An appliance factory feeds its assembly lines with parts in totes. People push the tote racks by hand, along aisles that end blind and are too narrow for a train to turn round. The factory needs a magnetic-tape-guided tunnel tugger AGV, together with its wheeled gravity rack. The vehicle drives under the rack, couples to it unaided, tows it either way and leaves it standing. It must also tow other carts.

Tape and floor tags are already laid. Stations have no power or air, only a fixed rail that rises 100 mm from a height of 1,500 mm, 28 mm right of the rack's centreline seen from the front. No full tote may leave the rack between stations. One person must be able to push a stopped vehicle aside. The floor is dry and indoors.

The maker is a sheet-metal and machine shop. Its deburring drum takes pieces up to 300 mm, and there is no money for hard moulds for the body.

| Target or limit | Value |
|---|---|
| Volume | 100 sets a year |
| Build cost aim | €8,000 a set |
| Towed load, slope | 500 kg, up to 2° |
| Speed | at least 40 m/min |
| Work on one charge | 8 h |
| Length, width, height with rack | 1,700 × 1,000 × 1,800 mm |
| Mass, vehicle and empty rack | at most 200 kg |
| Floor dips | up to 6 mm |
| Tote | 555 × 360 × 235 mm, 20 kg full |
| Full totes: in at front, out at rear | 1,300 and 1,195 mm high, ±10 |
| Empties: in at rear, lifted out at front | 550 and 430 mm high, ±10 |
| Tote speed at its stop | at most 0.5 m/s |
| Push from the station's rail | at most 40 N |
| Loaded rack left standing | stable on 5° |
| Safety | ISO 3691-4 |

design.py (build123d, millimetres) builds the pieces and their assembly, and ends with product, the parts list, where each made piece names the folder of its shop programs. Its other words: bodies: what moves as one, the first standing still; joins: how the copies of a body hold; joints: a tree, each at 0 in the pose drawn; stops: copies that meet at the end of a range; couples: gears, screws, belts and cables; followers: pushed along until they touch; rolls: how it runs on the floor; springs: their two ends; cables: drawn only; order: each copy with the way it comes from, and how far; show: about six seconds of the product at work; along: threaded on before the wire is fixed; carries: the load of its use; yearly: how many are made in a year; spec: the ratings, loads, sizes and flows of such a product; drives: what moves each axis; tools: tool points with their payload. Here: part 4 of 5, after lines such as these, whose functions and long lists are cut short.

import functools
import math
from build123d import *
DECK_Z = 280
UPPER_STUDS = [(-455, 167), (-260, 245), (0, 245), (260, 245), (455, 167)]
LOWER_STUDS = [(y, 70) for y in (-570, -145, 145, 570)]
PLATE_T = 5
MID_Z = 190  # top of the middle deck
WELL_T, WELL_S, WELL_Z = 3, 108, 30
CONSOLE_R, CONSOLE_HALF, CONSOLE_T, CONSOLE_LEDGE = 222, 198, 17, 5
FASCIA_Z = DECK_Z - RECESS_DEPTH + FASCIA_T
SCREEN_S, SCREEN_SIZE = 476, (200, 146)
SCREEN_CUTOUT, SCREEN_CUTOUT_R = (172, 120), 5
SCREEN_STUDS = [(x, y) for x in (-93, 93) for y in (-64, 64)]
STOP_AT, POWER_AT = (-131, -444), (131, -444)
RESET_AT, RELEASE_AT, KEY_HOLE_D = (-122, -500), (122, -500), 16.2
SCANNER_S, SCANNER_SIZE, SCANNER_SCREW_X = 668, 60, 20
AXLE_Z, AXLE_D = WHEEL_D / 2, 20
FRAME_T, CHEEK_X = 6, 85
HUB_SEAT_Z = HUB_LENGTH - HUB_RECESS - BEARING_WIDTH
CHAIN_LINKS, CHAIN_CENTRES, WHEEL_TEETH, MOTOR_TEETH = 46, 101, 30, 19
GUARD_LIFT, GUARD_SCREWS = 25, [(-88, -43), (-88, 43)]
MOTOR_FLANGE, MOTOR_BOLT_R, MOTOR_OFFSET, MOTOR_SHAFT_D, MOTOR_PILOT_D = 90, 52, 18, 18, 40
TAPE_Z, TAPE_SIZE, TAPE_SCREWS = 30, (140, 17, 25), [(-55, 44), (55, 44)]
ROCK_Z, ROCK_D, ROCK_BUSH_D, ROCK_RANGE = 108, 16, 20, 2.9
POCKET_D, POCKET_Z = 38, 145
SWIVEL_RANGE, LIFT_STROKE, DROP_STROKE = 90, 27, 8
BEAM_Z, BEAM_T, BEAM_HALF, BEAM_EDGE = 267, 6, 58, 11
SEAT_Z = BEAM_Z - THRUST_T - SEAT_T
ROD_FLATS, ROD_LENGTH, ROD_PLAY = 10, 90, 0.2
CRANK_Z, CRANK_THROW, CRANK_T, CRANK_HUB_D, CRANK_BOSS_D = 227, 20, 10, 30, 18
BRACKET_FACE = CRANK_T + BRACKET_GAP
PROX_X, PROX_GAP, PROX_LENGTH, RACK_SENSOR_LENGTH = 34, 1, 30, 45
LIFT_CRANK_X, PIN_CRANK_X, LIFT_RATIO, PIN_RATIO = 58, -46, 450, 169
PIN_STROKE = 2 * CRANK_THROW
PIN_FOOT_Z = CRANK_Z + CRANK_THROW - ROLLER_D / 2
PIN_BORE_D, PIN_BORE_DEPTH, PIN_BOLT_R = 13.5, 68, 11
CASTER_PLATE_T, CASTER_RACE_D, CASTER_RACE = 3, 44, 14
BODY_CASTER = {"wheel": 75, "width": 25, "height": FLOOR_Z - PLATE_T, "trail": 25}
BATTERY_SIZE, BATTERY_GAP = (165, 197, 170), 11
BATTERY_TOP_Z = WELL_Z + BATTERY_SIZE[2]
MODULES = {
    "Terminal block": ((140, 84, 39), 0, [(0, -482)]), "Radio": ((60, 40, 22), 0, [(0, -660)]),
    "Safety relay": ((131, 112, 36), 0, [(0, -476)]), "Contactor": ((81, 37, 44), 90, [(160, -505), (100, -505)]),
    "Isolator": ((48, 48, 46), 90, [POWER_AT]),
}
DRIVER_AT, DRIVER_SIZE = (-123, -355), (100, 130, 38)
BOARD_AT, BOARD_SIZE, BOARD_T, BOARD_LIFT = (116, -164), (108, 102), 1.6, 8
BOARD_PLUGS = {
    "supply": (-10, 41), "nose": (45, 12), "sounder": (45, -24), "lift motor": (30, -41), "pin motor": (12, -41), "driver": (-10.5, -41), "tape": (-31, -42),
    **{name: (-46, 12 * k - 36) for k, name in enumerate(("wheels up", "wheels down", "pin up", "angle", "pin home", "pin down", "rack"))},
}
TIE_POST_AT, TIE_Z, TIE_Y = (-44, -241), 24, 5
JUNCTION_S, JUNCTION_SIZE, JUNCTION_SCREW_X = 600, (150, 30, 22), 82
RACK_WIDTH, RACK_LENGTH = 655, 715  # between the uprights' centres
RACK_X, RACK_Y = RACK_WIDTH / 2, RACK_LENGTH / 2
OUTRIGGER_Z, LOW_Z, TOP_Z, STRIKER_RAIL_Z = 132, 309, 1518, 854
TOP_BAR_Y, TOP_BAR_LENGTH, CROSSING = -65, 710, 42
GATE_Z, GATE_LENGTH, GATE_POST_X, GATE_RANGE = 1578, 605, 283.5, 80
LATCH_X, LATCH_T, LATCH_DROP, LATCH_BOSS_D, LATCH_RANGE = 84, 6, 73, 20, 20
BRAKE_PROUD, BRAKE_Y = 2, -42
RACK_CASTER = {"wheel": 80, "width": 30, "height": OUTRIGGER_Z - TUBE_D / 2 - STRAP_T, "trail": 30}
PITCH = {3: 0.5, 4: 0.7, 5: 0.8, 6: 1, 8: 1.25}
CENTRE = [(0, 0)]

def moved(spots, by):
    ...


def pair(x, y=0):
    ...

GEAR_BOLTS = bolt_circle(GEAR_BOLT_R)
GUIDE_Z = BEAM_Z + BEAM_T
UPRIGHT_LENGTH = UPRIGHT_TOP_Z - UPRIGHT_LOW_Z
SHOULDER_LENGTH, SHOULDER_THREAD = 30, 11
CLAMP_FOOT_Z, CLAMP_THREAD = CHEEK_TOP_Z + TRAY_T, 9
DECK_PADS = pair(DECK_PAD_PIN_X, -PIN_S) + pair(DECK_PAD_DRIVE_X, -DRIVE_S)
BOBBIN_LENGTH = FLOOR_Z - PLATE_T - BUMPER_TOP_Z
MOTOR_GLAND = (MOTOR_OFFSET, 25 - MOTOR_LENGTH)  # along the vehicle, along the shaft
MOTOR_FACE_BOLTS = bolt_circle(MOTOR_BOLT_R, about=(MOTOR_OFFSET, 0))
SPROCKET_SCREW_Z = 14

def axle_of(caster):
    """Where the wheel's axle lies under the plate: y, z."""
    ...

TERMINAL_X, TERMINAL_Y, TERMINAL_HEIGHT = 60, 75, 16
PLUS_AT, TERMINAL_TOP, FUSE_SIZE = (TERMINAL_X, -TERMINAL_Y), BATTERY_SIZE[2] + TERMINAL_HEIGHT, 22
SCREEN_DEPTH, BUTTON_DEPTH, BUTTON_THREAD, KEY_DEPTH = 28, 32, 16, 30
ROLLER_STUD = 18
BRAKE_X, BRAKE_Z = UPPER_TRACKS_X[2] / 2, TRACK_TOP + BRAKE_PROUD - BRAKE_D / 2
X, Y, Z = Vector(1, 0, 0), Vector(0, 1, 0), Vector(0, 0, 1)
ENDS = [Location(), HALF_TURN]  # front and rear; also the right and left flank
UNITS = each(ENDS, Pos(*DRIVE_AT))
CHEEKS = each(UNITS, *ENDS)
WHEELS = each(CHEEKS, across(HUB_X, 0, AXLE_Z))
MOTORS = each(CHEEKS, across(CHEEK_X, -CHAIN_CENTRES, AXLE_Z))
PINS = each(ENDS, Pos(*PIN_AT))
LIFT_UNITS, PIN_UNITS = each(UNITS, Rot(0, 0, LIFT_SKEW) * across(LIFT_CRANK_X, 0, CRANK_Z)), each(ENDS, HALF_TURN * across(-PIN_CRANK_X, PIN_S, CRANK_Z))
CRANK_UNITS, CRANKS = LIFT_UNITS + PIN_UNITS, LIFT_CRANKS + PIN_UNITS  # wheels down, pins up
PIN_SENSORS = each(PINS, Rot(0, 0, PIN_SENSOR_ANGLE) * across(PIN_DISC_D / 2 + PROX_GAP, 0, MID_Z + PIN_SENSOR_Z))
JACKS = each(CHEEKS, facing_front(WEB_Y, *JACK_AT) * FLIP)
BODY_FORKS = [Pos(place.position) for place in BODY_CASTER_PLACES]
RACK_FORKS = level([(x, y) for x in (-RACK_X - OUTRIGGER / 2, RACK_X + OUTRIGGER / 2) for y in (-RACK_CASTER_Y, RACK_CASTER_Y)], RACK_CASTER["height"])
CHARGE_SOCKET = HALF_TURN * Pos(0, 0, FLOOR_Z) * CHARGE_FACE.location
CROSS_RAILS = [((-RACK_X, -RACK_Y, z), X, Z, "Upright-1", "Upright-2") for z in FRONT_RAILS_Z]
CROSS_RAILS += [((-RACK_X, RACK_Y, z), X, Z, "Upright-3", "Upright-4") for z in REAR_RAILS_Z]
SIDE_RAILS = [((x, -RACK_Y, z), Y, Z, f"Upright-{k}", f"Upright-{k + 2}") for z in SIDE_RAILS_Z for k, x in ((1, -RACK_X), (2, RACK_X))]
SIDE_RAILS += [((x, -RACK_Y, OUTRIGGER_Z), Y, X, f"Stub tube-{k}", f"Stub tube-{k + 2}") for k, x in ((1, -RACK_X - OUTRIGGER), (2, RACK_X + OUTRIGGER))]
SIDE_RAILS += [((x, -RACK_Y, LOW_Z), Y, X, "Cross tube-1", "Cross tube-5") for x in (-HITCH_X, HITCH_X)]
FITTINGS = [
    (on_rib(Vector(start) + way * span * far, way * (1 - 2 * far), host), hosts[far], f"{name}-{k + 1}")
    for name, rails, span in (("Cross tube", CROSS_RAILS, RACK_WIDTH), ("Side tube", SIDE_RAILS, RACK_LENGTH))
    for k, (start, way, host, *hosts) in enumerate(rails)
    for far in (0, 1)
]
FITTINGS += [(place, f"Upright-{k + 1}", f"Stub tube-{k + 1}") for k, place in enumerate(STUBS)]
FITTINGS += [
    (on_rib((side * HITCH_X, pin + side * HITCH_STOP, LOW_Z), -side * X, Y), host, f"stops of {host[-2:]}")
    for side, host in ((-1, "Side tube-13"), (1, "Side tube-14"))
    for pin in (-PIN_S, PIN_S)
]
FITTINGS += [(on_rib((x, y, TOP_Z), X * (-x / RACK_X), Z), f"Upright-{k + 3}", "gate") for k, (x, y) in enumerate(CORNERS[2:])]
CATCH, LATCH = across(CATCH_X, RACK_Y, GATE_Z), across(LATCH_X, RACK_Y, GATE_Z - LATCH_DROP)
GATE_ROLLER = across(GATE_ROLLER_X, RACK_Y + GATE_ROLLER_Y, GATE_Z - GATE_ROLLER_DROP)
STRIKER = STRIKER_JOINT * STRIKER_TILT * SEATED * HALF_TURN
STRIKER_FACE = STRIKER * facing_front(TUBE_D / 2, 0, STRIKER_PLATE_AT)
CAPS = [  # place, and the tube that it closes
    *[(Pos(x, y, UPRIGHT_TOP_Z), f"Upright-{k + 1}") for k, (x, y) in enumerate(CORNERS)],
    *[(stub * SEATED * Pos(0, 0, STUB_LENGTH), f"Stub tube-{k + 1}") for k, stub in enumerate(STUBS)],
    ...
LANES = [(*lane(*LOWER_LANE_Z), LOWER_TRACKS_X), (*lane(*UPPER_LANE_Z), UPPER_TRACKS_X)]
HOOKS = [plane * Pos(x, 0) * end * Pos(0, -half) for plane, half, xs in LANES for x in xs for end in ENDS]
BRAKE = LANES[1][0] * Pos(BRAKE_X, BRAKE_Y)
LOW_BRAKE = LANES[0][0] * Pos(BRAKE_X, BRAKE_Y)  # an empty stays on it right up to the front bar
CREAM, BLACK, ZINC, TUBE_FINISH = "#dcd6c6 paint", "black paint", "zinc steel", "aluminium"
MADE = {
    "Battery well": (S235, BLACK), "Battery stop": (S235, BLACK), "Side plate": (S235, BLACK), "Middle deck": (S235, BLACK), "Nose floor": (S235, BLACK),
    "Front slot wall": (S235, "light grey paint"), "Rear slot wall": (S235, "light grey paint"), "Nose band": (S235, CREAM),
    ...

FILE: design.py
# Screws without a lock nut go in with medium threadlocker; those in plastics, and those of the decks and the hatch, go in dry.
STANDARD = {
    "STUD M4x10": ["Skin stud"], "CLINCH M5": ["Deck nut"], "CLINCH M6": ["Caster nut"],
    "ISO10511 M4": ["Skin nut", "Screen nut"], "ISO7040 M5": ["Tape bracket nut"], "ISO7040 M6": ["Strap nut"], "ISO7040 M8": ["Gate roller nut"],
    "ISO4017 M6x20": ["Tension screw"], "ISO4017 M6x50": ["Strap bolt"], "ISO4017 M6x60": ["Beam screw"], "ISO4017 M8x20": ["Motor screw"],
    "ISO4035 M6": ["Tension nut"], "ISO4035 M8x1": ["Crank sensor nut", "Pin sensor nut", "Rack sensor nut"], "ISO10642 M5x30": ["Console screw"],
    "ISO4762 M3x8": ["Lift sensor screw"], "ISO4762 M5x60": ["Lift motor screw"], "ISO4762 M6x75": ["Lift bracket screw"],
    "ISO7380 M3x6": ["Board screw", "Angle sensor screw"], "ISO7380 M4x8": ["Switch screw", "Pin bracket screw", "Guard screw", "Clamp screw", "Module screw"],
    "ISO7380 M4x10": ["Reader screw", "Tape sensor screw", "Driver screw", "Junction screw", "Sounder screw"], "ISO7380 M4x12": ["Pin disc screw"],
    "ISO7380 M5x8": ["Battery strap screw", "Deck screw", "Hatch screw"], "ISO7380 M5x10": ["Crank bracket screw"], "ISO7380 M5x12": ["Scanner screw", "Crank motor screw", "Sleeve screw"],
    "ISO7380 M5x16": ["Console post screw", "Sprocket screw", "Lift disc screw", "Pin guide screw", "Tape bracket screw"],
    "ISO7380 M6x12": ["Bumper screw", "Caster screw"], "ISO7380 M8x16": ["Beam post screw"], "ISO7380 M8x20": ["Axle screw"],
    "ISO4026 M3x8": ["Catch set screw"], "ISO4026 M5x8": ["Crank set screw"], "ISO4026 M6x10": ["Sprocket set screw"],
    "TAPPING 4.2x9.5": ["Track screw", "Brake screw"], "TAPPING 4.2x13": ["Striker screw", "Gate tie screw"], "TAPPING 4.2x38": ["Hook screw"],
    "ISO2338 6x35": ["Latch stop"], "ISO2338 8x50": ["Spring guide"], "DIN6799 12": ["Rock clip"],
    "BEARING 6204": ["Bearing inner ring", "Bearing outer ring"],
}


def threads(d, z0, z1, spots=CENTRE, on=Plane.XY, male=False, pitch=None):
    ends = [[list(on.from_local_coords((x, y, z))) for z in (z0, z1)] for x, y in spots]
    return [{"male": male, "d": d, "pitch": pitch or PITCH[d], "from": a, "to": b} for a, b in ends]


def bought(name, material, finish, grams, *tapped):
    return {"bought": name, "material": material, "finish": finish, "grams": grams, **({"threads": sum(tapped, [])} if tapped else {})}


DRIVE_MOTOR = "brushless gear motor 24 V 150 W 3000 rpm, 90 mm frame, 20:1, with Hall sensors, keyed plug and power-off brake of 0.3 N m"
LIFT_RPM, PIN_RPM = 4500, 3000
CRANK_MOTOR = f"right-angle planetary DC gear motor 24 V 40 W {PIN_RPM} rpm, 52 mm frame, {PIN_RATIO}:1, with power-off brake on its own leads"
LIFT_MOTOR = f"flat DC worm gear motor 24 V 60 W {LIFT_RPM} rpm, {LIFT_RATIO}:1, self-locking, short-time duty"
LIFT_BEARING, BRAKE_NAME = "double-row angular contact ball bearing 3205 2RS, 25 x 52 x 20.6", "centrifugal brake roller 40 x 104 in its frame, 0.3 m/s under 20 kg"
LOW_BRAKE_NAME = "magnetic brake roller 40 x 104 in its frame, 0.3 m/s under 1.7 kg"
PROXIMITY = "inductive proximity switch M8x1 24 V PNP, short body"
BODY_CASTER_NAME, RACK_CASTER_NAME = "swivel castor 75 x 25 polyurethane 120 kg", "swivel castor 80 x 30 polyurethane 130 kg"
TRACK_NAME, HINGE_NAME, ROLLER_NAME = "roller track 54 x 35, 684 long", "swivel T clamp joint for 28 mm lean tube", "guide roller 62 x 25 on a stand-off stud M8"
RING_NUT = bought("ring nut M22x1", "plastic", "black plastic", 3, threads(22, 0, 5, pitch=1))
SENSOR_THREAD = threads(8, 0, PROX_LENGTH - 5, male=True, pitch=1)
KEY_THREAD = threads(16, 0, -BUTTON_THREAD, male=True, pitch=1)
CAST = "#9a9c9e aluminium"
UNITS_BOUGHT = {
    "Drive motor": bought(DRIVE_MOTOR, "aluminium", "dark grey paint", 3100, threads(8, 0, -16, MOTOR_FACE_BOLTS)),
    "Drive shaft": bought(DRIVE_MOTOR, "steel", "steel", 140),
    "Crank motor": bought(CRANK_MOTOR, "steel", "dark grey paint", 2200, threads(5, 0, 10, GEAR_BOLTS)),
    "Crank shaft": bought(CRANK_MOTOR, "steel", "steel", 40),
    "Lift motor": bought(LIFT_MOTOR, "aluminium", "dark grey paint", 1750),
    "Lift shaft": bought(LIFT_MOTOR, "steel", "steel", 55),
    "Lift bearing inner ring": bought(LIFT_BEARING, "steel", "steel", 70),
    "Lift bearing outer ring": bought(LIFT_BEARING, "steel", "steel", 110),
    "Wheel sprocket": bought("plate sprocket 06B-1, 30 teeth, bore 56", "steel", "blackened steel", 150),
    "Motor sprocket": bought("hub sprocket 06B-1, 19 teeth, bore 18 with keyway", "steel", "blackened steel", 205, threads(6, MOTOR_SHAFT_D / 2, 20, [(0, SPROCKET_SCREW_Z)], Plane.XZ)),
    "Chain": bought("roller chain 06B-1, 46 links", "steel", "blackened steel", 180),
    "Rock bush": bought("sintered bronze bush 16 x 20 x 20", "bronze", "bronze", 17),
    "Column bush": bought("sintered bronze bush 60 x 70 x 60", "bronze", "bronze", 480),
    "Pin bush": bought("oil-free bronze bush 30 x 38 x 30", "bronze", "bronze", 99),
    "Pin wiper": bought("rod wiper 30 x 38 x 5", "rubber NBR", "black rubber", 3),
    "Thrust bearing": bought("thrust ball bearing 51104", "steel", "steel", 40),
    "Swivel rod": bought("hexagon spacer M6 x 90, 10 across flats, male and female", "steel", ZINC, 58, threads(6, 0, -8, male=True), threads(6, ROD_LENGTH, ROD_LENGTH - 12)),
    "Angle magnet": bought("diametric magnet 12 x 3", "steel", "chrome", 3),
    "Angle sensor": bought("contactless Hall angle sensor 5 V 0.1 W, 360 degrees", "plastic", "black plastic", 8),
    "Cam roller": bought("cam follower needle bearing 19 x 11 with short M8 stud", "steel", "steel", 28, threads(8, 0, CRANK_T, male=True)),  # its ring turns on the stud
    "Body caster plate": bought(BODY_CASTER_NAME, "steel", ZINC, 200),
    "Body caster fork": bought(BODY_CASTER_NAME, "steel", ZINC, 160),
    "Body caster wheel": bought(BODY_CASTER_NAME, "polyurethane", "#5a1c22 plastic", 150),
    "Bobbin": bought("rubber bobbin 20 x 45, M6 male and female", "rubber", "black rubber", 25, threads(6, 0, 11), threads(6, BOBBIN_LENGTH, BOBBIN_LENGTH + PLATE_T, male=True)),
    "Deck pad": bought("self-adhesive rubber pad 20 x 40 x 5, 70 Shore A", "rubber NBR", "black rubber", 5),
    "Grommet": bought("grommet for a 34 mm hole", "rubber", "black rubber", 4),
    "Lead grommet": bought("grommet for a 14 mm hole", "rubber", "black rubber", 1),
    "Battery": bought("sealed deep-cycle lead battery 12 V 38 Ah with handle", "ABS", "dark grey plastic", 12200, threads(6, TERMINAL_TOP, TERMINAL_TOP - 11, [PLUS_AT])),
    "Battery fuse": bought("battery terminal fuse 32 V 50 A with insulating cover", "plastic", "red plastic", 45, threads(6, 0, -9, male=True)),
    "Battery pad": bought("self-adhesive foam strip 20 x 6, 180 long", "foam", "black foam", 3),
    "Charge socket": bought("keyed charging socket 22 mm 24 V 10 A with two pilot contacts and dust cap", "plastic", "black plastic", 35, threads(22, 0, -BUTTON_THREAD, male=True, pitch=1)),
    "Contactor": bought("DC contactor 24 V 80 A with mirror contact and terminal cover", "plastic", "dark grey plastic", 190),
    "Terminal block": bought("fuse and terminal block 24 V 100 A, live, switched and minus bus, eight fused ways", "plastic", "blue plastic", 380),
    "Safety relay": bought("programmable two-channel safety relay 24 V 4 W, flat housing, with monitored reset, muting and delayed outputs", "plastic", "yellow plastic", 320),
    "Radio": bought("Wi-Fi to RS-485 radio 24 V 2 W", "plastic", "black plastic", 50),
    "Motor driver": bought("two-channel brushless motor driver 24 V 2 x 20 A with soft start, quick stop, brake outputs and release input", "aluminium", "black paint", 480),
    "Junction box": bought("sensor junction box 24 V 4 A, fourteen keyed sockets", "plastic", "grey plastic", 130),
    "Board spacer": bought("hexagon spacer M3 x 8, male and female", "brass", "brass", 2, threads(3, 0, -PLATE_T, male=True), threads(3, BOARD_LIFT, BOARD_LIFT - 6)),
    "Guard spacer": bought("hexagon spacer M4 x 25, male and female", "steel", ZINC, 8, threads(4, 0, -FRAME_T, male=True), threads(4, GUARD_LIFT, GUARD_LIFT - 8)),
    "Tie post": bought("cable tie post with M4 stud and tie, strain relief", "PA6", "black plastic", 9, threads(4, 0, -PLATE_T, male=True)),
    "Cable clamp": bought("three-way cable clamp with M4 insert, strain relief", "PA6", "black plastic", 12, threads(4, 0, CLAMP_THREAD)),
    "Sounder": bought("warning sounder 24 V 1 W", "plastic", "black plastic", 40),
    "Touch screen": bought("7 inch touch screen 24 V 6 W", "plastic", "#4a4e5c plastic", 520, threads(4, 0, -12, SCREEN_STUDS, male=True)),
    "Stop button": bought("low-profile emergency stop button 22 mm, twist to release, two break contacts 24 V 3 A", "plastic", "#d8352c plastic", 45, threads(22, 0, -BUTTON_THREAD, male=True, pitch=1)),
    "Power button": bought("door-coupling rotary knob 22 mm for an isolator's 6 mm square shaft", "plastic", "#7a1a22 plastic", 30, threads(22, 0, -BUTTON_THREAD, male=True, pitch=1)),
    "Isolator": bought("base-mounted rotary isolator switch 24 V 63 A with terminal covers and a 6 mm square shaft", "plastic", "grey plastic", 160),
    "Knob guard": bought("clear guard collar 54 x 15 for a 22 mm knob", "PC", "clear", 8),
    "Reset button": bought("flush lit push button 16 mm 24 V 1 A", "plastic", "#1c5a34 plastic", 12, KEY_THREAD),
    "Release button": bought("flush momentary push button 16 mm 24 V 1 A, spring return, two make contacts", "plastic", "black plastic", 12, KEY_THREAD),
    "Key nut": bought("ring nut M16x1", "plastic", "black plastic", 1, threads(16, 0, 4, pitch=1)),
    "Stop legend": bought("flat legend ring 58 for a 22 mm stop button", "plastic", "yellow plastic", 3),
    "Power legend": bought("flat legend ring 58 for a 22 mm knob", "plastic", "white plastic", 3),
    "Button nut": RING_NUT,
    "Socket nut": RING_NUT,
    "Scanner": bought("obstacle scanner 3 m 24 V 4 W with switched slow and stop fields", "plastic", "black plastic", 260, threads(5, 0, 9, pair(SCANNER_SCREW_X))),
    "Corner lamp": bought("red LED strip 8 x 8, self-adhesive, 24 V 2 W", "plastic", "#8a2028 plastic", 14),
    "Reflector": bought("red reflector strip 60 x 8, self-adhesive", "plastic", "#8a2028 plastic", 1),
    "Bumper switch": bought("roller lever limit switch 24 V 3 A, two break contacts and one make, low pre-travel: trips at 5 of its 70 degrees", "plastic", "black plastic", 55),
    "Tag reader": bought("RFID floor tag reader 24 V 2 W", "plastic", "black plastic", 210),
    "Tape sensor": bought("magnetic tape guide sensor 24 V 1 W", "aluminium", "black paint", 150, threads(4, 0, -9, moved(TAPE_SCREWS, (0, -TAPE_Z)), Plane.XZ)),
    "Lift sensor": bought("flat inductive proximity switch 8 x 23 x 6, flush, 24 V PNP", "plastic", "black plastic", 3),
    "Crank sensor": bought(PROXIMITY, "brass", "chrome", 10, SENSOR_THREAD),
    "Pin sensor": bought(PROXIMITY, "brass", "chrome", 10, SENSOR_THREAD),
    "Rack sensor": bought("polarised retro-reflective photoelectric switch M8x1 24 V PNP, no blind zone", "brass", "black plastic", 15, threads(8, 0, RACK_SENSOR_LENGTH - 5, male=True, pitch=1)),
    "Hitch target": bought("microprism reflective tape 18 x 35, self-adhesive", "plastic", "white plastic", 0.3),
    "Tube joint": bought("T clamp joint for 28 mm lean tube, two die-cast halves and M6 bolt", "aluminium", CAST, 62),
    "Crossing joint": bought("crossing clamp joint for 28 mm lean tube", "aluminium", CAST, 55),
    "Angle joint": bought("lockable angle clamp joint for 28 mm lean tube", "aluminium", CAST, 120),
    "Tube cap": bought("ribbed soft end plug for 28 mm lean tube", "TPE", "grey plastic", 3),
    "Gate post": bought("parallel clamp joint for 28 mm lean tube", "aluminium", CAST, 75),
    "Gate hinge": bought(HINGE_NAME, "aluminium", CAST, 65),
    "Gate hinge sleeve": bought(HINGE_NAME, "acetal", "grey plastic", 15),
    "Latch bush": bought("flanged plain bush 8 x 9 x 5.5", "acetal", "grey plastic", 0.2),
    "Latch screw": bought("shoulder screw ISO 7379 8 x 30, M6", "steel", "blackened steel", 19, threads(6, 0, -SHOULDER_THREAD, male=True)),
    "Gate roller bracket": bought(ROLLER_NAME, "steel", "blackened steel", 95, threads(8, 0, ROLLER_STUD, male=True)),
    "Gate roller": bought(ROLLER_NAME, "polyurethane", "#4a1620 plastic", 80),
    "Track channel": bought(TRACK_NAME, "aluminium", "aluminium", 285),
    "Track rollers": bought(TRACK_NAME, "acetal", "#d8d9dc plastic", 260),  # each roller turns on its own pin
    "Brake frame": bought(BRAKE_NAME, "steel", ZINC, 240),
    "Brake roller": bought(BRAKE_NAME, "polyurethane", "black plastic", 260),
    "Low brake frame": bought(LOW_BRAKE_NAME, "steel", ZINC, 240),
    "Low brake roller": bought(LOW_BRAKE_NAME, "polyurethane", "black plastic", 260),
    "Rack caster plate": bought(RACK_CASTER_NAME, "steel", ZINC, 220),
    "Rack caster fork": bought(RACK_CASTER_NAME, "steel", ZINC, 175),
    "Rack caster wheel": bought(RACK_CASTER_NAME, "polyurethane", "#4a1620 plastic", 170),
    "Tote": {**bought("stacking tote 555 x 360 x 235", "PP", "#1f35c8 plastic", 1700), "prop": True},
}
PIECES = {name: {"folder": name.lower().replace(" ", "_"), "material": material, "finish": finish} for name, (material, finish) in MADE.items()}
PIECES |= {name: {"bought": size} for size, names in STANDARD.items() for name in names}

PIECES |= UNITS_BOUGHT
PIECES["Skin stud"]["finish"] = CREAM  # pressed in before the skin is coated, not after


def of(name, k, count=1):
    """The k-th set of count copies, counted from 0."""
    return [f"{name}-{k * count + n + 1}" for n in range(count)]


def one(name, k):
    return f"{name}-{k + 1}"


def several(k, *names):
    """The k-th copy of each piece, or its k-th set where a piece is given as (name, count)."""
    return [copy for name in names for copy in (of(name[0], k, name[1]) if isinstance(name, tuple) else of(name, k))]


def joints_of(tube_copy):
    return [one("Tube joint", k) for k, (_, _, held) in enumerate(FITTINGS) if held == tube_copy]


def caps_of(tube_copy):
    return [one("Tube cap", k) for k, (_, closed) in enumerate(CAPS) if closed == tube_copy]


def way_of(place, local=Z):
    """A direction of a place's own frame, in the product's."""
    return [round(v, 6) for v in (place * Pos(Vector(local))).position - place.position]


def point(place, *local):
    return [round(v, 3) for v in (place * Pos(*local)).position]


END_NAMES, SIDE_NAMES = ["front", "rear"], ["front right", "front left", "rear left", "rear right"]
FASCIAS, WALLS = ["Front fascia-1", "Rear fascia-1"], ["Front slot wall-1", "Rear slot wall-1"]
CRANK_NAMES = [f"{end} {kind} crank" for kind in ("lift", "pin") for end in END_NAMES]
BODY_CASTER_NAMES = [f"{name} caster" for name in ("front left", "front right", "rear right", "rear left")]
RACK_CASTER_NAMES = [f"rack caster {k + 1}" for k in range(4)]
GATE_COPIES = several(0, ("Gate hinge", 2), "Hanger", "Latch hanger", "Gate tie", ("Gate tie screw", 4), ("Latch bush", 2), "Latch stop") + caps_of("Hanger-1") + caps_of("Latch hanger-1")
RACK_COPIES = several(
    0, ("Upright", 4), ("Cross tube", len(CROSS_RAILS)), ("Side tube", len(SIDE_RAILS)), ("Stub tube", 4), ("Tube joint", len(FITTINGS)), ("Tube cap", len(CAPS)), ("Hitch target", 2),
    ("Crossing joint", 2), "Top bar", ("Gate post", 2), "Gate bar", ("Gate hinge sleeve", 2), "Gate catch", "Catch set screw",
    "Angle joint", "Striker tube", "Striker plate", ("Striker screw", 2),
    ("Track hook", 12), ("Hook screw", 24), ("Track channel", 6), ("Track rollers", 6), ("Track screw", 12), "Brake frame", "Low brake frame", ("Brake screw", 8),
    ("Caster strap", 16), ("Strap spacer", 8), ("Strap bolt", 8), ("Strap nut", 8), ("Rack caster plate", 4), "Tote",
)

BODIES = {
    "chassis": ["Battery well-1"], "rack": [copy for copy in RACK_COPIES if copy not in GATE_COPIES], "gate": GATE_COPIES,
    "gate latch": several(0, "Gate latch", "Latch screw", "Gate roller bracket", "Gate roller nut"), "gate roller": ["Gate roller-1"], "brake roller": ["Brake roller-1"], "low brake roller": ["Low brake roller-1"],
}
JOINTS, JOINS, STOPS, COUPLES, FOLLOWERS, SPRINGS, DRIVES = [], [], [], [], [], [], []


def joint(name, kind, on, at, axis, **more):
    JOINTS.append({"name": name, "type": kind, "on": on, "moves": name, "at": at, "axis": list(axis), **more})


def join(kind, *pairs):
    JOINS.extend([a, b, kind] for a, b in pairs)


CHAIN_RATIO = WHEEL_TEETH / MOTOR_TEETH
LIFT_TORQUE, PIN_TORQUE = 25, 15  # N m; lifting a drive unit against its spring and the bush's friction takes 16
for e, end in enumerate(END_NAMES):
    column, seat, frame, pin = f"{end} column", f"{end} spring seat", f"{end} drive frame", f"{end} pin"
    BODIES[column] = several(e, "Column", ("Rock bush", 2), "Lift disc", ("Lift disc screw", 4), "Swivel rod")
    BODIES[seat] = several(e, "Spring seat", "Angle magnet")
    BODIES[frame] = several(
        e, ("Drive cheek", 2), ("Drive web", 2), "Axle", ("Axle collar", 2), ("Bearing inner ring", 4), ("Bearing spacer", 2), ("Axle cap", 2), ("Axle screw", 2),
        ("Drive motor", 2), ("Motor screw", 8), ("Chain", 2), ("Chain guard", 2), ("Guard spacer", 4), ("Guard screw", 4), "Rock shaft", "Rock clip",
        ("Tape sensor bracket", 2), ("Tape bracket screw", 4), ("Tape bracket nut", 4), ("Tape sensor", 2), ("Tape sensor screw", 4),
        ("Tension screw", 2), ("Tension nut", 2), "Cable tray", "Cable guard", "Cable clamp", "Clamp screw",
    )
    BODIES[pin] = several(e, "Tow pin", "Pin disc", ("Pin disc screw", 3))
    # It has no motor: its two wheels steer it. Over a dip in the floor it also sinks by DROP_STROKE, until the disc meets the sleeve
    joint(column, "turn-slide", "chassis", point(UNITS[e], 0, 0, MID_Z), Z, range={"slide": [0, LIFT_STROKE], "turn": [-SWIVEL_RANGE, SWIVEL_RANGE]})
    joint(seat, "hinge", "chassis", point(UNITS[e], 0, 0, BEAM_Z), Z)
    # It rocks whenever the floor is uneven; on a level floor only a lifted unit can
    joint(frame, "hinge", column, point(UNITS[e], 0, 0, ROCK_Z), Y, range=[-ROCK_RANGE, ROCK_RANGE], after={f"{end} lift crank": 180})
    joint(pin, "slide", "chassis", point(PINS[e], 0, 0, GUIDE_Z), Z, range=[-PIN_STROKE, 0])
    STOPS += [{"joint": f"{column}.turn", "at": at, "between": [one("Lift disc", e), post]} for at, post in zip((SWIVEL_RANGE, -SWIVEL_RANGE), of("Beam post", e, 5))]
    STOPS += [{"joint": frame, "at": at, "between": several(e, "Axle", "Column")} for at in (-ROCK_RANGE, ROCK_RANGE)]
    STOPS += [{"joint": pin, "at": 0, "between": several(e, "Pin disc", "Pin guide")}]
    FOLLOWERS += [{"joint": f"{column}.slide", "between": [one("Lift disc", e), one("Cam roller", e)], "toward": -1}]
    FOLLOWERS += [{"joint": pin, "between": [one("Pin disc", e), one("Cam roller", e + 2)], "toward": 1}]
    FOLLOWERS += [{"joint": seat, "between": several(e, "Spring seat", "Swivel rod"), "pushed": True}]
    SPRINGS += [{"copy": one("Drive spring", e), "from": [column, point(UNITS[e], 0, 0, POCKET_Z)], "to": [seat, point(UNITS[e], 0, 0, SEAT_Z)]}]
    SPRINGS += [{"copy": one("Pin spring", e), "from": ["chassis", point(PINS[e], 0, 0, MID_Z)], "to": [pin, point(PINS[e], 0, 0, PIN_FOOT_Z + PIN_BORE_DEPTH)]}]
    # MIG fillet welds
    join("weld", *[(one(plate, e), side) for plate in ("Middle deck", "Nose floor") for side in of("Side plate", 0, 2)])
    join("weld", ("Battery well-1", one("Side plate", e)), (WALLS[e], one("Nose floor", e)), several(e, "Nose band", "Nose floor"))
    join("weld", *[(web, cheek) for web in [*of("Drive web", e, 2), one("Cable tray", e)] for cheek in of("Drive cheek", e, 2)])
    join("weld", *[(one("Cable guard", e), web) for web in of("Drive web", e, 2)], (one("Hatch rib", e), "Battery hatch-1"))
    join("glue", (one("Hitch target", e), one("Side tube", 13 - e)))
    join("glue", *[(pad, one("Deck", e)) for pad in of("Deck pad", e, len(DECK_PADS))])
    join("press", several(e, "Lead grommet", "Middle deck"))
    join("press", *[(nut, one("Side plate", e)) for nut in of("Deck nut", e, 6)], *[(nut, one("Nose floor", e)) for nut in of("Caster nut", e, 8)])
    join("rests", (one("Battery", e), "Battery well-1"))
    join("glue", (one("Battery pad", e), "Battery strap-1"), several(e, "Angle magnet", "Spring seat"), *[(strip, one("Side plate", e)) for strip in of("Reflector", e, 2)])
    studs = of("Skin stud", e, len(UPPER_STUDS + LOWER_STUDS))
    join("press", *[(stud, one("Upper skin" if k < len(UPPER_STUDS) else "Lower skin", e)) for k, stud in enumerate(studs)])
    join("press", *[(bush, one("Column", e)) for bush in of("Rock bush", e, 2)], several(e, "Column bush", "Sleeve"))
    join("press", several(e, "Lift bearing inner ring", "Lift crank"), several(e, "Lift bearing outer ring", "Lift bracket"))
    join("press", several(e, "Spring guide", "Middle deck"), several(e, "Pin bush", "Pin guide"), several(e, "Pin wiper", "Pin guide"), several(e, "Grommet", "Middle deck"))
    join("glue", several(e, "Rub strip", "Upper skin"), several(e, "Hood", "Console"), (FASCIAS[e], one("Console", e)))
    join("glue", *[(lamp, one("Middle deck", e)) for lamp in of("Corner lamp", e, 2)])

for k, side in enumerate(SIDE_NAMES):
    wheel, shaft, frame = f"{side} wheel", f"{side} motor shaft", f"{END_NAMES[k // 2]} drive frame"
    BODIES[wheel] = several(k, "Wheel hub", "Tread", ("Bearing outer ring", 2), "Wheel sprocket", ("Sprocket screw", 4))
    BODIES[shaft] = several(k, "Drive shaft", "Motor sprocket", "Sprocket set screw")
    joint(wheel, "hinge", frame, point(WHEELS[k], 0, 0, HUB_SEAT_Z), X)
    joint(shaft, "hinge", frame, point(MOTORS[k], 0, 0, 0), X)
    COUPLES += [{"follows": shaft, "drive": wheel, "between": several(k, "Motor sprocket", "Wheel sprocket"), "belt": one("Chain", k)}]
    DRIVES += [{"joint": wheel, "by": several(k, "Drive motor", "Drive shaft"), "rated": 12.5, "peak": 25, "speed": round(3000 / 20 / CHAIN_RATIO * 6), "brake": True}]
    join("overmould", several(k, "Tread", "Wheel hub"))
    join("press", *[(ring, one("Wheel hub", k)) for ring in of("Bearing outer ring", k, 2)])

for k, crank in enumerate(CRANK_NAMES):
    e, kind, torque, peak, rpm = (k, "Lift", LIFT_TORQUE, 37, LIFT_RPM / LIFT_RATIO) if k < 2 else (k - 2, "Crank", PIN_TORQUE, 25, PIN_RPM / PIN_RATIO)
    BODIES[crank] = several(k, "Crank set screw", "Cam roller") + (several(e, "Lift shaft", "Lift crank", "Lift bearing inner ring") if k < 2 else several(e, "Crank shaft", "Crank"))
    joint(crank, "hinge", "chassis", point(CRANK_UNITS[k], 0, 0, BRACKET_FACE), way_of(CRANK_UNITS[k]))
    DRIVES += [{"joint": crank, "by": several(e, f"{kind} motor", f"{kind} shaft"), "rated": torque, "peak": peak, "speed": int(6 * rpm), "brake": kind == "Crank"}]

# The rack runs on its own casters and is free once both pins are down; coupled, it has only the pins' play
joint("rack", "hinge", "chassis", point(PINS[0], 0, 0, LOW_Z), Z, range=[-0.5, 0.5], slack=True)
# The station's rail works latch and gate by the roller, and both fall back by their weight.
# The brake roller holds a full tote to 0.3 m/s; it meets the gate at 0.37 m/s with 1.4 J, which the latch takes
joint("gate", "hinge", "rack", [0, RACK_Y, GATE_Z], X, range=[0, GATE_RANGE], after={"gate latch": LATCH_RANGE}, holds_by="load")
joint("gate latch", "hinge", "gate", point(LATCH, 0, 0, 0), X, range=[0, LATCH_RANGE], holds_by="load")
joint("gate roller", "hinge", "gate latch", point(GATE_ROLLER, 0, 0, 0), X)
joint("brake roller", "hinge", "rack", point(BRAKE, 0, 0, BRAKE_Z), X)
joint("low brake roller", "hinge", "rack", point(LOW_BRAKE, 0, 0, BRAKE_Z), X)
STOPS += [{"joint": "gate", "at": 0, "between": ["Gate latch-1", "Gate catch-1"]}]
STOPS += [{"joint": "gate latch", "at": at, "between": ["Gate latch-1", "Latch stop-1"]} for at in (0, LATCH_RANGE)]

for kind, on, names, places, caster in (("Body", "chassis", BODY_CASTER_NAMES, BODY_FORKS, BODY_CASTER), ("Rack", "rack", RACK_CASTER_NAMES, RACK_FORKS, RACK_CASTER)):
    for k, name in enumerate(names):
        BODIES[name], BODIES[f"{name} wheel"] = of(f"{kind} caster fork", k), of(f"{kind} caster wheel", k)
        joint(name, "hinge", on, point(places[k], 0, 0, -CASTER_RACE), Z)
        joint(f"{name} wheel", "hinge", name, point(places[k], 0, *axle_of(caster)), X)

join("weld", *[(stop, "Battery well-1") for stop in of("Battery stop", 0, 3)])
join("clamp", *[(one("Tube joint", k), tube_copy) for k, (_, host, held) in enumerate(FITTINGS) for tube_copy in (host, held) if "-" in tube_copy])
join("clamp", *[(one("Crossing joint", k), tube_copy) for k in range(2) for tube_copy in ("Top bar-1", one("Side tube", 8 + k))])
join("clamp", *zip(of("Gate post", 0, 2), joints_of("gate")), *[(clamp, "Gate bar-1") for clamp in several(0, ("Gate post", 2), ("Gate hinge sleeve", 2))])
join("clamp", ("Gate hinge-1", "Hanger-1"), ("Gate hinge-2", "Latch hanger-1"), ("Angle joint-1", "Cross tube-7"), ("Angle joint-1", "Striker tube-1"))
join("press", *[(insert, "Latch hanger-1") for insert in several(0, ("Latch bush", 2), "Latch stop")])
join("rests", *[("Tote-1", rollers) for rollers in of("Track rollers", 1, 3)])  # it rolls out at the rear when the gate opens
join("press", *[(one("Tube cap", k), closed) for k, (_, closed) in enumerate(CAPS)])


# ------------------------------------------------------------------ order of assembly
def put(what, way=None, travel=40):
    step = {"put": [what] if isinstance(what, str) else list(what)}
    return step if way is None else {**step, "from": list(way), "travel": travel}


def group(name, *steps):
    return {"group": name, "steps": list(steps)}


def rail_steps(tube_copy, way, *riders):
    """A tube, what slides on to its ribs, and its two end joints."""
    near, far = joints_of(tube_copy)
    return group(f"{tube_copy} rail", put(tube_copy), *riders, put(near, -way), put(far, way))


ORDER = [put("Battery well-1"), put(of("Battery stop", 0, 3), Z, 170)]
ORDER += [group(f"side {e + 1}", put(one("Side plate", e)), put(of("Deck nut", e, 6), -Z)) for e in range(2)]
ORDER += [group(f"{end} floor", put(one("Nose floor", e)), put(of("Caster nut", e, 8), Z)) for e, end in enumerate(END_NAMES)]
ORDER += [put("@side 1", X), *[put(f"@{end} floor", -X, 60) for end in END_NAMES], put("@side 2", -X)]
for e in range(2):
    out = way_of(ENDS[e], -Y)
    ORDER += [put(WALLS[e], Z, 120), put(one("Nose band", e), out, 140), put(one("Middle deck", e), out, 640)]
ORDER += [put("Charge socket-1", way_of(CHARGE_SOCKET), 120), {"put": ["Socket nut-1"], "path": [[40 * v for v in way_of(CHARGE_SOCKET, -Z)], [0, -170, 0], [0, 0, -160]]}]

for e, end in enumerate(END_NAMES):
    right, left, out, back = (way_of(ENDS[e], way) for way in (X, -X, -Y, Y))
    studs, upper = of("Skin stud", e, len(UPPER_STUDS + LOWER_STUDS)), len(UPPER_STUDS)
    ORDER += [
        group(f"{end} upper skin", put(one("Upper skin", e)), put(studs[:upper], right), put(one("Rub strip", e), right)),
        group(f"{end} lower skin", put(one("Lower skin", e)), put(studs[upper:], right)),
        put([f"@{end} upper skin"], right), put([f"@{end} lower skin"], right), put(of("Reflector", e, 2), right),
    ]
    for nut, (_, z) in zip(of("Skin nut", e, len(studs)), UPPER_STUDS + LOWER_STUDS):
        ORDER += [{"put": [nut], "path": [[v * 45 for v in left], [0, 0, 80 if z > MID_Z else -z]]}]

for e, end in enumerate(END_NAMES):
    right, left, out, back = (way_of(ENDS[e], way) for way in (X, -X, -Y, Y))
    sides = [(2 * e, right), (2 * e + 1, left)]
    ORDER += [
        put(of("Corner lamp", e, 2), -Z, 20), put(one("Scanner", e), out, 100), put(of("Scanner screw", e, 2), -Z),
        *[put(several(2 * e + k, "Body caster plate", "Body caster fork", "Body caster wheel"), -Z, 120) for k in range(2)], put(of("Caster screw", e, 8), -Z, 15),
        put(several(e, "Tag reader", ("Bumper switch", 2)), -Z, 100), put(several(e, ("Reader screw", 2), ("Switch screw", 4)), -Z),
        put(of("Bobbin", e, 3), -Z, 60), put(one("Bumper", e), out, 150), put(of("Bumper screw", e, 3), -Z),
        put(several(e, "Grommet", "Lead grommet", "Spring guide", "Tie post"), Z, 100),
        group(f"{end} sleeve", put(one("Sleeve", e)), put(one("Column bush", e), Z, 70)),
        put([f"@{end} sleeve"], Z, 130), put(of("Sleeve screw", e, 4), Z),
    ]
    (away, toward), (behind, before) = ([way_of(units[e], way) for way in (Z, -Z)] for units in (LIFT_UNITS, PIN_UNITS))
    roller_on = lambda k: [put(one("Crank set screw", k), way_of(CRANKS[k], -X)), put(one("Cam roller", k), way_of(CRANKS[k], -Z))]
    ORDER += [
        group(
            f"{end} lift crank", put(one("Lift bracket", e)), put(of("Lift sensor", e, 2), toward), put(of("Lift sensor screw", e, 2), toward),
            put(several(e, "Lift bearing inner ring", "Lift bearing outer ring"), toward), put(one("Lift crank", e), toward),
            put(several(e, "Lift motor", "Lift shaft"), away, 60), put(of("Lift motor screw", e, 4), away, 70), *roller_on(e),
        ),
        group(
            f"{end} pin crank", put(one("Crank bracket", e)), put(of("Crank sensor", e, 2), behind), put(of("Crank sensor nut", e, 2), behind),
            put(several(e, "Crank motor", "Crank shaft"), behind, 60), put(of("Crank motor screw", e, 4), before), put(one("Crank", e), before), *roller_on(e + 2),
        ),
        put(one("Pin spring", e), Z, 120),
        group(f"{end} pin", put(one("Tow pin", e)), put(one("Pin disc", e), -Z), put(of("Pin disc screw", e, 3), -Z)),
        put([f"@{end} pin"], Z, 120), put([f"@{end} pin crank"], Z, 220), put(of("Crank bracket screw", e, 2), Z),
        put(one("Pin sensor bracket", e), Z, 100), put(of("Pin bracket screw", e, 2), Z),
        put(one("Pin sensor", e), way_of(PIN_SENSORS[e]), 20), put(one("Pin sensor nut", e), way_of(PIN_SENSORS[e]), 35),
        {"put": [f"@{end} lift crank"], "path": [[0, 0, 26], [v * 30 for v in out], [0, 0, 100]]}, put(of("Lift bracket screw", e, 2), Z, 90),
        put(of("Beam post", e, 5), Z, 100), put(of("Console post", e, 2), Z, 100), put(several(e, ("Beam post screw", 5), ("Console post screw", 2)), -Z),
        group(f"{end} column", put(one("Column", e)), put(one("Rock bush", 2 * e), out), put(one("Rock bush", 2 * e + 1), back), put(one("Swivel rod", e), Z, 120)),
    ]
    for k, way in sides:
        inward = [-v for v in way]
        ORDER += [group(
            f"{SIDE_NAMES[k]} wheel", put(one("Wheel hub", k)), {"put": of("Tread", k), "in_place": "poured"},
            put(several(2 * k, "Bearing inner ring", "Bearing outer ring"), inward), put(one("Bearing spacer", k), way, 60),
            put(several(2 * k + 1, "Bearing inner ring", "Bearing outer ring"), way), put(one("Wheel sprocket", k), inward), put(of("Sprocket screw", k, 4), inward),
        ), group(f"{SIDE_NAMES[k]} tensioner", put(one("Tension screw", k)), put(one("Tension nut", k), way_of(JACKS[k], -Z)))]
    ORDER += [
        group(
            f"{end} drive unit", put(one("Drive cheek", 2 * e)), put(of("Drive web", e, 2), left), put(one("Drive cheek", 2 * e + 1), left), put(one("Cable tray", e), Z),
            put(one("Cable guard", e), Z), put(one("Cable clamp", e), Z), put(one("Clamp screw", e), -Z),
            *[{"put": [f"@{SIDE_NAMES[k]} tensioner"], "path": [[v * 16 for v in way_of(JACKS[k])], [0, 0, -90]]} for k, _ in sides],
            put(one("Axle", e), right, 300), put([f"@{end} column"], Z, 90), put(one("Rock shaft", e), out, 80), put(one("Rock clip", e), right, 30),
            *[step for k, way in sides for step in (
                put(one("Tape sensor bracket", k), [-v for v in way]), put(of("Tape bracket screw", k, 2), way), put(of("Tape bracket nut", k, 2), [-v for v in way]),
                put(one("Tape sensor", k), Z, 100), put(of("Tape sensor screw", k, 2), way_of(CHEEKS[k], -Y)),
                put(several(k, "Drive motor", "Drive shaft"), [-v for v in way], 240), put(of("Motor screw", k, 4), way),
            )],
            *[step for k, way in sides for step in (
                put(one("Motor sprocket", k), way), put(one("Sprocket set screw", k), -Z), put(one("Axle collar", k), way, 70),
                put([f"@{SIDE_NAMES[k]} wheel"], way, 70), put(one("Axle cap", k), way), put(one("Axle screw", k), way), {"put": of("Chain", k), "in_place": "opened"},
                put(of("Guard spacer", k, 2), way, 70), put(one("Chain guard", k), way_of(CHEEKS[k], -Y), 210), put(of("Guard screw", k, 2), way),
            )],
        ),
        put([f"@{end} drive unit"], -Z, 240), put(one("Lift disc", e), Z, 70), put(of("Lift disc screw", e, 4), Z),
        put(one("Drive spring", e), Z, 160), put(one("Spring seat", e), Z, 90), put(one("Angle magnet", e), Z), put(one("Thrust bearing", e), Z),
        group(f"{end} top beam", put(one("Top beam", e)), put(one("Rack sensor", e), -Z), put(one("Rack sensor nut", e), -Z)),
        put([f"@{end} top beam"], Z, 80), put(of("Beam screw", e, 5), Z, 70), put(one("Angle sensor", e), Z), put(of("Angle sensor screw", e, 2), Z),
        group(f"{end} pin guide", put(one("Pin guide", e)), put(one("Pin bush", e), Z, 50), put(one("Pin wiper", e), Z)),
        put([f"@{end} pin guide"], Z, 100), put(of("Pin guide screw", e, 4), Z),
        put(several(e, "Motor driver", "Junction box", ("Board spacer", 4)), Z, 120), {"put": of("Sounder", e), "path": [[0, 0, 30], [v * 5 for v in left], [0, 0, 80]]},
        put(one("Control board", e), Z, 100), put(several(e, ("Driver screw", 4), ("Junction screw", 2), "Sounder screw", ("Board screw", 4)), Z),
        group(
            f"{end} hood", put(one("Console", e)), put(one("Hood", e), Z, 120), put(FASCIAS[e], Z),
            put(one("Stop legend", e), Z), put(one("Stop button", e), Z, 70), put(one("Button nut", e), -Z),
            *([
                put(several(0, "Touch screen", "Power legend", "Reset button", "Release button"), Z), put(several(0, ("Screen nut", 4), ("Key nut", 2)), -Z),
                put("Knob guard-1", Z), put("Power button-1", Z, 50), put("Button nut-3", -Z),
            ] if end == "front" else []),
        ),
    ]

ORDER += [
    put(several(0, "Terminal block", "Isolator", "Radio", "Safety relay", ("Contactor", 2)), Z, 120), put(of("Module screw", 0, 12), Z),
    put(of("Battery", 0, 2), Z, 270), put(of("Battery fuse", 0, 2), Z, 80),
    group("battery strap", put("Battery strap-1"), put(of("Battery pad", 0, 2), -Z)), put(["@battery strap"], Z, 110), put(of("Battery strap screw", 0, 4), Z),
    put([f"@{END_NAMES[0]} hood"], Z, 120), put([f"@{END_NAMES[1]} hood"], Z, 120), put(of("Console screw", 0, 4), Z),
    group("hatch", put("Battery hatch-1"), put(of("Hatch rib", 0, 2), -Z)),
    *[group(f"{end} deck", put(one("Deck", e)), put(of("Deck pad", e, len(DECK_PADS)), -Z)) for e, end in enumerate(END_NAMES)],
    put([f"@{end} deck" for end in END_NAMES], Z, 60), put(["@hatch"], Z, 60), put(of("Deck screw", 0, 8) + of("Hatch screw", 0, 4), Z),
]

SLIDE_DOWN = UPRIGHT_LENGTH + 50
PLAIN_RAILS = [("Side tube-1", Y), ("Side tube-2", Y), ("Side tube-3", Y), ("Side tube-4", Y), ("Side tube-5", Y), ("Side tube-6", Y), ("Side tube-7", Y), ("Side tube-8", Y)]
PLAIN_RAILS += [(f"Cross tube-{k}", X) for k in (2, 3, 4, 6, 8)] + [("Side tube-11", Y), ("Side tube-12", Y)]
ORDER += [rail_steps(tube_copy, way) for tube_copy, way in PLAIN_RAILS]
ORDER += [
    *[rail_steps(f"Side tube-{k}", Y, *[put(stop, Y, RACK_LENGTH) for stop in joints_of(f"stops of {k}")], put(one("Hitch target", 14 - k), way))
      for k, way in ((13, (-X - Z).normalized()), (14, (X - Z).normalized()))],
    rail_steps("Cross tube-7", X, put("Angle joint-1", X, RACK_WIDTH)),
    *[rail_steps(one("Side tube", 8 + k), Y, put(one("Crossing joint", k), -Y, RACK_LENGTH)) for k in range(2)],
    group(
        "hitch", put("Cross tube-1"), put(["@Side tube-13 rail"], -X, RACK_X), put(["@Side tube-14 rail"], X, RACK_X), put("Cross tube-5", X, RACK_WIDTH),
        *[put([joints_of(tube_copy)[far] for tube_copy in ("Cross tube-1", "Cross tube-5")], way) for far, way in enumerate((-X, X))],
    ),
    *[group(
        f"outrigger {k + 1}", put([f"@Side tube-{11 + k} rail"]), put([one("Stub tube", k), one("Stub tube", k + 2)], way, 90),
        put(joints_of(one("Stub tube", k)) + joints_of(one("Stub tube", k + 2)), -way), put(caps_of(one("Stub tube", k)) + caps_of(one("Stub tube", k + 2)), way),
    ) for k, way in enumerate((-X, X))],
    group("latch hanger", put("Latch hanger-1"), put("Latch bush-1", X), put("Latch bush-2", -X), put("Latch stop-1", X), put(caps_of("Latch hanger-1"), -Z)),
    group("latch", put("Gate latch-1"), put(["Gate roller bracket-1", "Gate roller-1"], -X), put("Gate roller nut-1", X)),
    group(
        "gate", put("Gate bar-1"), put("Gate catch-1", X, RACK_X), put("Catch set screw-1", Z),
        *[put(several(k, "Gate hinge", "Gate hinge sleeve"), way, RACK_X) for k, way in enumerate((-X, X))],
        put("Hanger-1", -Z), put(caps_of("Hanger-1"), -Z), {"put": ["@latch hanger"], "path": [[0, 0, -40], [60, 0, 0]]},
        {"put": ["@latch"], "path": [[-30, 0, 0], [0, 150, 0]]}, put("Latch screw-1", X, 50), put("Gate tie-1", Y), put(of("Gate tie screw", 0, 4), Y),
        *[step for k, way in enumerate((-X, X)) for step in (
            put(one("Gate post", k), way, 50), put(caps_of("Gate bar-1")[k], way), put(joints_of("gate")[k], way),
        )],
    ),
]
STRIKER_WAY, STRIKER_UP = way_of(STRIKER), way_of(STRIKER_FACE)
RAILS_UPWARD = ["Side tube-1", "Side tube-2", "Side tube-3", "Side tube-4", "Cross tube-2", "Cross tube-3", "Cross tube-6", "Side tube-5", "Side tube-6"]
RAILS_UPWARD += ["Cross tube-7", "Cross tube-8", "Cross tube-4", "Side tube-7", "Side tube-8", "Side tube-9", "Side tube-10"]
RACK_STEPS = [put(["@hitch"]), put(of("Upright", 0, 4), Z, SLIDE_DOWN), put(["@outrigger 1"], -Z, 60), put(["@outrigger 2"], -Z, 60)]
RACK_STEPS += [put([f"@{tube_copy} rail"], *((-Z, 60) if k < 2 else (Z, SLIDE_DOWN))) for k, tube_copy in enumerate(RAILS_UPWARD)]
RACK_STEPS += [
    put(of("Caster strap", 0, 16)[1::2], -Z), put(of("Strap spacer", 0, 8), Z), put(of("Caster strap", 0, 16)[::2], Z),
    *[put(several(k, "Rack caster plate", "Rack caster fork", "Rack caster wheel"), -Z) for k in range(4)],
    put(of("Strap bolt", 0, 8), Z, 60), put(of("Strap nut", 0, 8), -Z, 15),
]
for k in range(2):
    hooks, up = of("Track hook", k, 6), way_of(LANES[k][0])
    RACK_STEPS += [put(hooks, up, 50)]
    way_in = [[45 * v for v in up], [760 * v for v in way_of(LANES[k][0], (Y, -Y)[k])]]
    RACK_STEPS += [{"put": several(n, "Track channel", "Track rollers"), "path": way_in} for n in range(3 * k, 3 * k + 3)]
    RACK_STEPS += [put([screw for n in range(6 * k + far, 6 * k + 6, 2) for screw in of("Hook screw", n, 2)], way_of(HOOKS[6 * k + far], -Y), 45) for far in range(2)]
    RACK_STEPS += [put(of("Track screw", k, 6), [-v for v in up], 20)]
RACK_STEPS += [
    put(["Brake frame-1", "Brake roller-1"], way_of(BRAKE, -Z), 60), put(of("Brake screw", 0, 4), way_of(BRAKE, -Z), 20),
    put(["Low brake frame-1", "Low brake roller-1"], way_of(LOW_BRAKE, -Z), 60), put(of("Brake screw", 1, 4), way_of(LOW_BRAKE, -Z), 20),
    put("Striker tube-1", STRIKER_WAY), put("Striker plate-1", STRIKER_UP), put(of("Striker screw", 0, 2), STRIKER_UP),
    put(["@gate"], Z, 340), put("Top bar-1", X, TOP_BAR_LENGTH + 20),
    put(caps_of("Top bar-1")[0], -X), put(caps_of("Top bar-1")[1], X), *[put([caps_of(upright)[k] for upright in of("Upright", 0, 4)], way) for k, way in enumerate((Z, -Z))],
    {"put": ["Tote-1"], "path": [[0, 0, 2 * BRAKE_PROUD], [(RACK_LENGTH + 50) * v for v in way_of(LANES[1][0], -Y)]]},
]
ORDER += [group("rack", *RACK_STEPS), put(["@rack"], Z, 340)]


# ------------------------------------------------------------------ cables
CABLES = []
BEND = 3.3  # radius, in cable diameters


def laid(corners, d, body="chassis", place=Location()):
    """The stations of a cable that runs from corner to corner, with a bend at each."""
    corners = [(place * Pos(corner)).position for corner in corners]
    ways = [(b - a).normalized() for a, b in zip(corners, corners[1:])]
    stations = [(corners[0], ways[0])]
    for corner, before, after in zip(corners[1:], ways, ways[1:]):
        leg = BEND * d * math.tan(math.radians(before.get_angle(after) / 2))
        stations += [(corner - before * leg, before), (corner + after * leg, after)]
    return [[body, [round(v, 2) for v in at], [round(v, 4) for v in way]] for at, way in [*stations, (corners[-1], ways[-1])]]


def cable(d, colour, corners, e=0, swivelling=()):
    """Between the last corner and the first swivelling one its slack falls on to the tray, round the cable guard."""
    through = laid(corners, d, place=ENDS[e]) + (laid(swivelling, d, f"{END_NAMES[e]} drive frame", UNITS[e]) if swivelling else [])
    CABLES.append({"d": d, "finish": f"{colour} rubber", "through": through})


def entry(module, side, s, z=24):
    """A cable entry in the left (-1) or right (1) side of a module that lies across the vehicle."""
    return (side * MODULES[module][0][0] / 2, -s, MID_Z + z)


def contactor(k, end, x=0):
    """A terminal in a contactor's nose-ward (-1) or inner (1) end."""
    (length, _, _), _, places = MODULES["Contactor"]
    return (places[k][0] + x, places[k][1] + end * length / 2, MID_Z + 30)


def to_plug(name, z):
    """The last two corners of a cable that comes down on a plug of the control board."""
    x, y = moved([BOARD_PLUGS[name]], BOARD_AT)[0]
    return [(x, y, z), (x, y, MID_Z + BOARD_LIFT + BOARD_T)]


def from_junction(x, y):
    return [(x, JUNCTION_SIZE[1] / 2 - JUNCTION_S, SOCKET_Z), (x, y, SOCKET_Z)]


def to_front(*corners):
    """Corners that are given for the rear end."""
    return [(-x, -y, z) for x, y, z in corners]


def from_driver(x, y):
    return [(x, DRIVER_AT[1] + DRIVER_SIZE[1] / 2, PLUG_Z), (x, y, PLUG_Z)]


def service_loop(hand, y, z, x):
    """From a side socket of the junction box round the nose, with slack to lift the hood off and lay it on the deck, still plugged in."""
    return [(hand * JUNCTION_SIZE[0] / 2, y, SOCKET_Z), (hand * x, y, SOCKET_Z), (hand * (x - 20), y - 55, z - 10), (hand * (x - 85), y - 55, z)]


SOCKET_Z, PLUG_Z, LOOP_Z, GLAND_Z = MID_Z + 11, MID_Z + TIE_Z, 160, AXLE_Z + 46
LOW_LANE_Z, HIGH_LANE_Z = MID_Z + 5, 260  # along the flanks, beside and over the pin motors; the batteries lift out between them
SIDE_LANE_X, BELOW_CONSOLE_Z, SLACK_Z = 199, DECK_Z - CONSOLE_T - 6, CLAMP_FOOT_Z + 4
LUG_X, LUG_Z = (BATTERY_SIZE[0] + BATTERY_GAP) / 2 + TERMINAL_X - 7, BATTERY_TOP_Z + 10
FUSE_X, FUSE_Z = LUG_X + 7 - FUSE_SIZE / 2, WELL_Z + TERMINAL_TOP + FUSE_SIZE / 2
GLAND_X, SENSOR_TAIL = CHEEK_X + MOTOR_GLAND[1], CRANK_T + PROX_GAP + PROX_LENGTH
JUNCTION_FRONT, KEY_BACK_Z, ISOLATOR_HALF = -JUNCTION_S - JUNCTION_SIZE[1] / 2, FASCIA_Z - KEY_DEPTH, MODULES["Isolator"][0][1] / 2
TO_DRIVER = [(*DRIVER_AT, HIGH_LANE_Z), (*DRIVER_AT, MID_Z + DRIVER_SIZE[2] + 1)]
TO_SUPPLY = [(190, to_plug("supply", 0)[0][1], LOW_LANE_Z), (190, to_plug("supply", 0)[0][1], 240), *to_plug("supply", 240)]
CHARGE_LEAD, PILOT_LEAD = ([point(CHARGE_SOCKET, x, 0, z) for z in (-BUTTON_DEPTH, -96)] for x in (0, 6))
RELAY_Y, RELAY_HALF, RELAY_TOP_Z = MODULES["Safety relay"][2][0][1], MODULES["Safety relay"][0][1] / 2, MID_Z + MODULES["Safety relay"][0][2]

# battery, isolator and charge
cable(7, "red", [(LUG_X, TERMINAL_Y, LUG_Z), (110, TERMINAL_Y, LUG_Z), (60, 108, LUG_Z + 2), (-50, 108, LUG_Z + 2), (-115, TERMINAL_Y, FUSE_Z), (-FUSE_X, TERMINAL_Y, FUSE_Z)])
cable(7, "red", [
    (FUSE_X + FUSE_SIZE, -TERMINAL_Y, FUSE_Z), (SIDE_LANE_X, -TERMINAL_Y, FUSE_Z), (SIDE_LANE_X, -350, FUSE_Z),
    (SIDE_LANE_X, POWER_AT[1], PLUG_Z), (POWER_AT[0] + ISOLATOR_HALF, POWER_AT[1], PLUG_Z),
])
cable(9, "red", [(POWER_AT[0] - ISOLATOR_HALF, -452, PLUG_Z), entry("Terminal block", 1, 452)])
cable(7, "black", [(-LUG_X - 14, -TERMINAL_Y, LUG_Z), (-195, -TERMINAL_Y, LUG_Z), (-195, -413, LUG_Z), (-156, -452, LUG_Z), entry("Terminal block", -1, 452, 20)])
cable(6, "orange", [
    *CHARGE_LEAD, (*CHARGE_LEAD[1][:2], 218), (170, 530, 218), (198, 490, LOW_LANE_Z), (198, -495, LOW_LANE_Z), (130, -495, LOW_LANE_Z), (100, -495, 204), entry("Terminal block", 1, 495, 14),
])
# drive
cable(9, "red", [
    entry("Terminal block", -1, 472), (-170, -472, PLUG_Z), (-170, -425, 235), (-194, -360, HIGH_LANE_Z),
    *to_front((194, -270, HIGH_LANE_Z), (SIDE_LANE_X, -350, 220), (SIDE_LANE_X, -402, 220), (160, -445, 220), contactor(0, 1)),
])
cable(9, "red", [contactor(0, -1), (160, -577, 220), (100, -577, 220), contactor(1, -1)], 1)
cable(9, "red", [contactor(1, 1, -9), (91, -410, 220), (30, -405, 220), (-60, -392, BELOW_CONSOLE_Z), *TO_DRIVER], 1)
cable(9, "red", [*to_front(contactor(1, 1, 9), (109, -447, 220), (120, -418, BELOW_CONSOLE_Z), (180, -355, BELOW_CONSOLE_Z), (180, -280, HIGH_LANE_Z)), (-180, -300, HIGH_LANE_Z), *TO_DRIVER])
# control
cable(5, "grey", [entry("Terminal block", 1, 510, 14), (172, -510, 204), (172, -445, 204), (190, -420, LOW_LANE_Z), *TO_SUPPLY])
cable(5, "grey", [entry("Terminal block", -1, 492, 14), (-95, -492, 204), (-150, -480, LOW_LANE_Z), (-190, -425, LOW_LANE_Z), *to_front(*TO_SUPPLY)])
cable(4, "grey", [(0, JUNCTION_FRONT, SOCKET_Z), (0, MODULES["Radio"][2][0][1] + MODULES["Radio"][0][1] / 2, SOCKET_Z)])
cable(5, "grey", [
    (-30, -JUNCTION_S, MID_Z + JUNCTION_SIZE[2]), (-30, -JUNCTION_S, 232), (-55, -680, 232), (55, -680, 232), (30, -575, 250), (30, 1 - SCREEN_S - SCREEN_CUTOUT[1] / 2, 250),
])
# the safety relay, with its reset, the brake release and the charge socket's pilot
cable(6, "yellow", [
    *from_junction(-65, -562), (-170, -545, LOW_LANE_Z), (-198, -490, LOW_LANE_Z),
    *to_front((198, -432, LOW_LANE_Z), (110, -432, LOW_LANE_Z), (85, -432, 204), entry("Safety relay", 1, 432, 14)),
])
cable(6, "yellow", from_junction(48, RELAY_Y - RELAY_HALF), 1)
cable(4, "yellow", [*to_front(*from_junction(-65, -562)), *PILOT_LEAD[::-1]])
for k, (x, y) in enumerate(MODULES["Contactor"][2]):
    y += 24 * k - 12
    cable(4, "yellow", [(50, y, RELAY_TOP_Z), (50, y, 249), (x - 8, y, 249), (x - 8, y, MID_Z + MODULES["Contactor"][0][2])], 1)
for hand, (x, y) in ((-1, RESET_AT), (1, RELEASE_AT)):
    cable(4, "yellow", [*service_loop(hand, 6 - JUNCTION_S, 222, 190), (x, y, 222), (x, y, KEY_BACK_Z)])
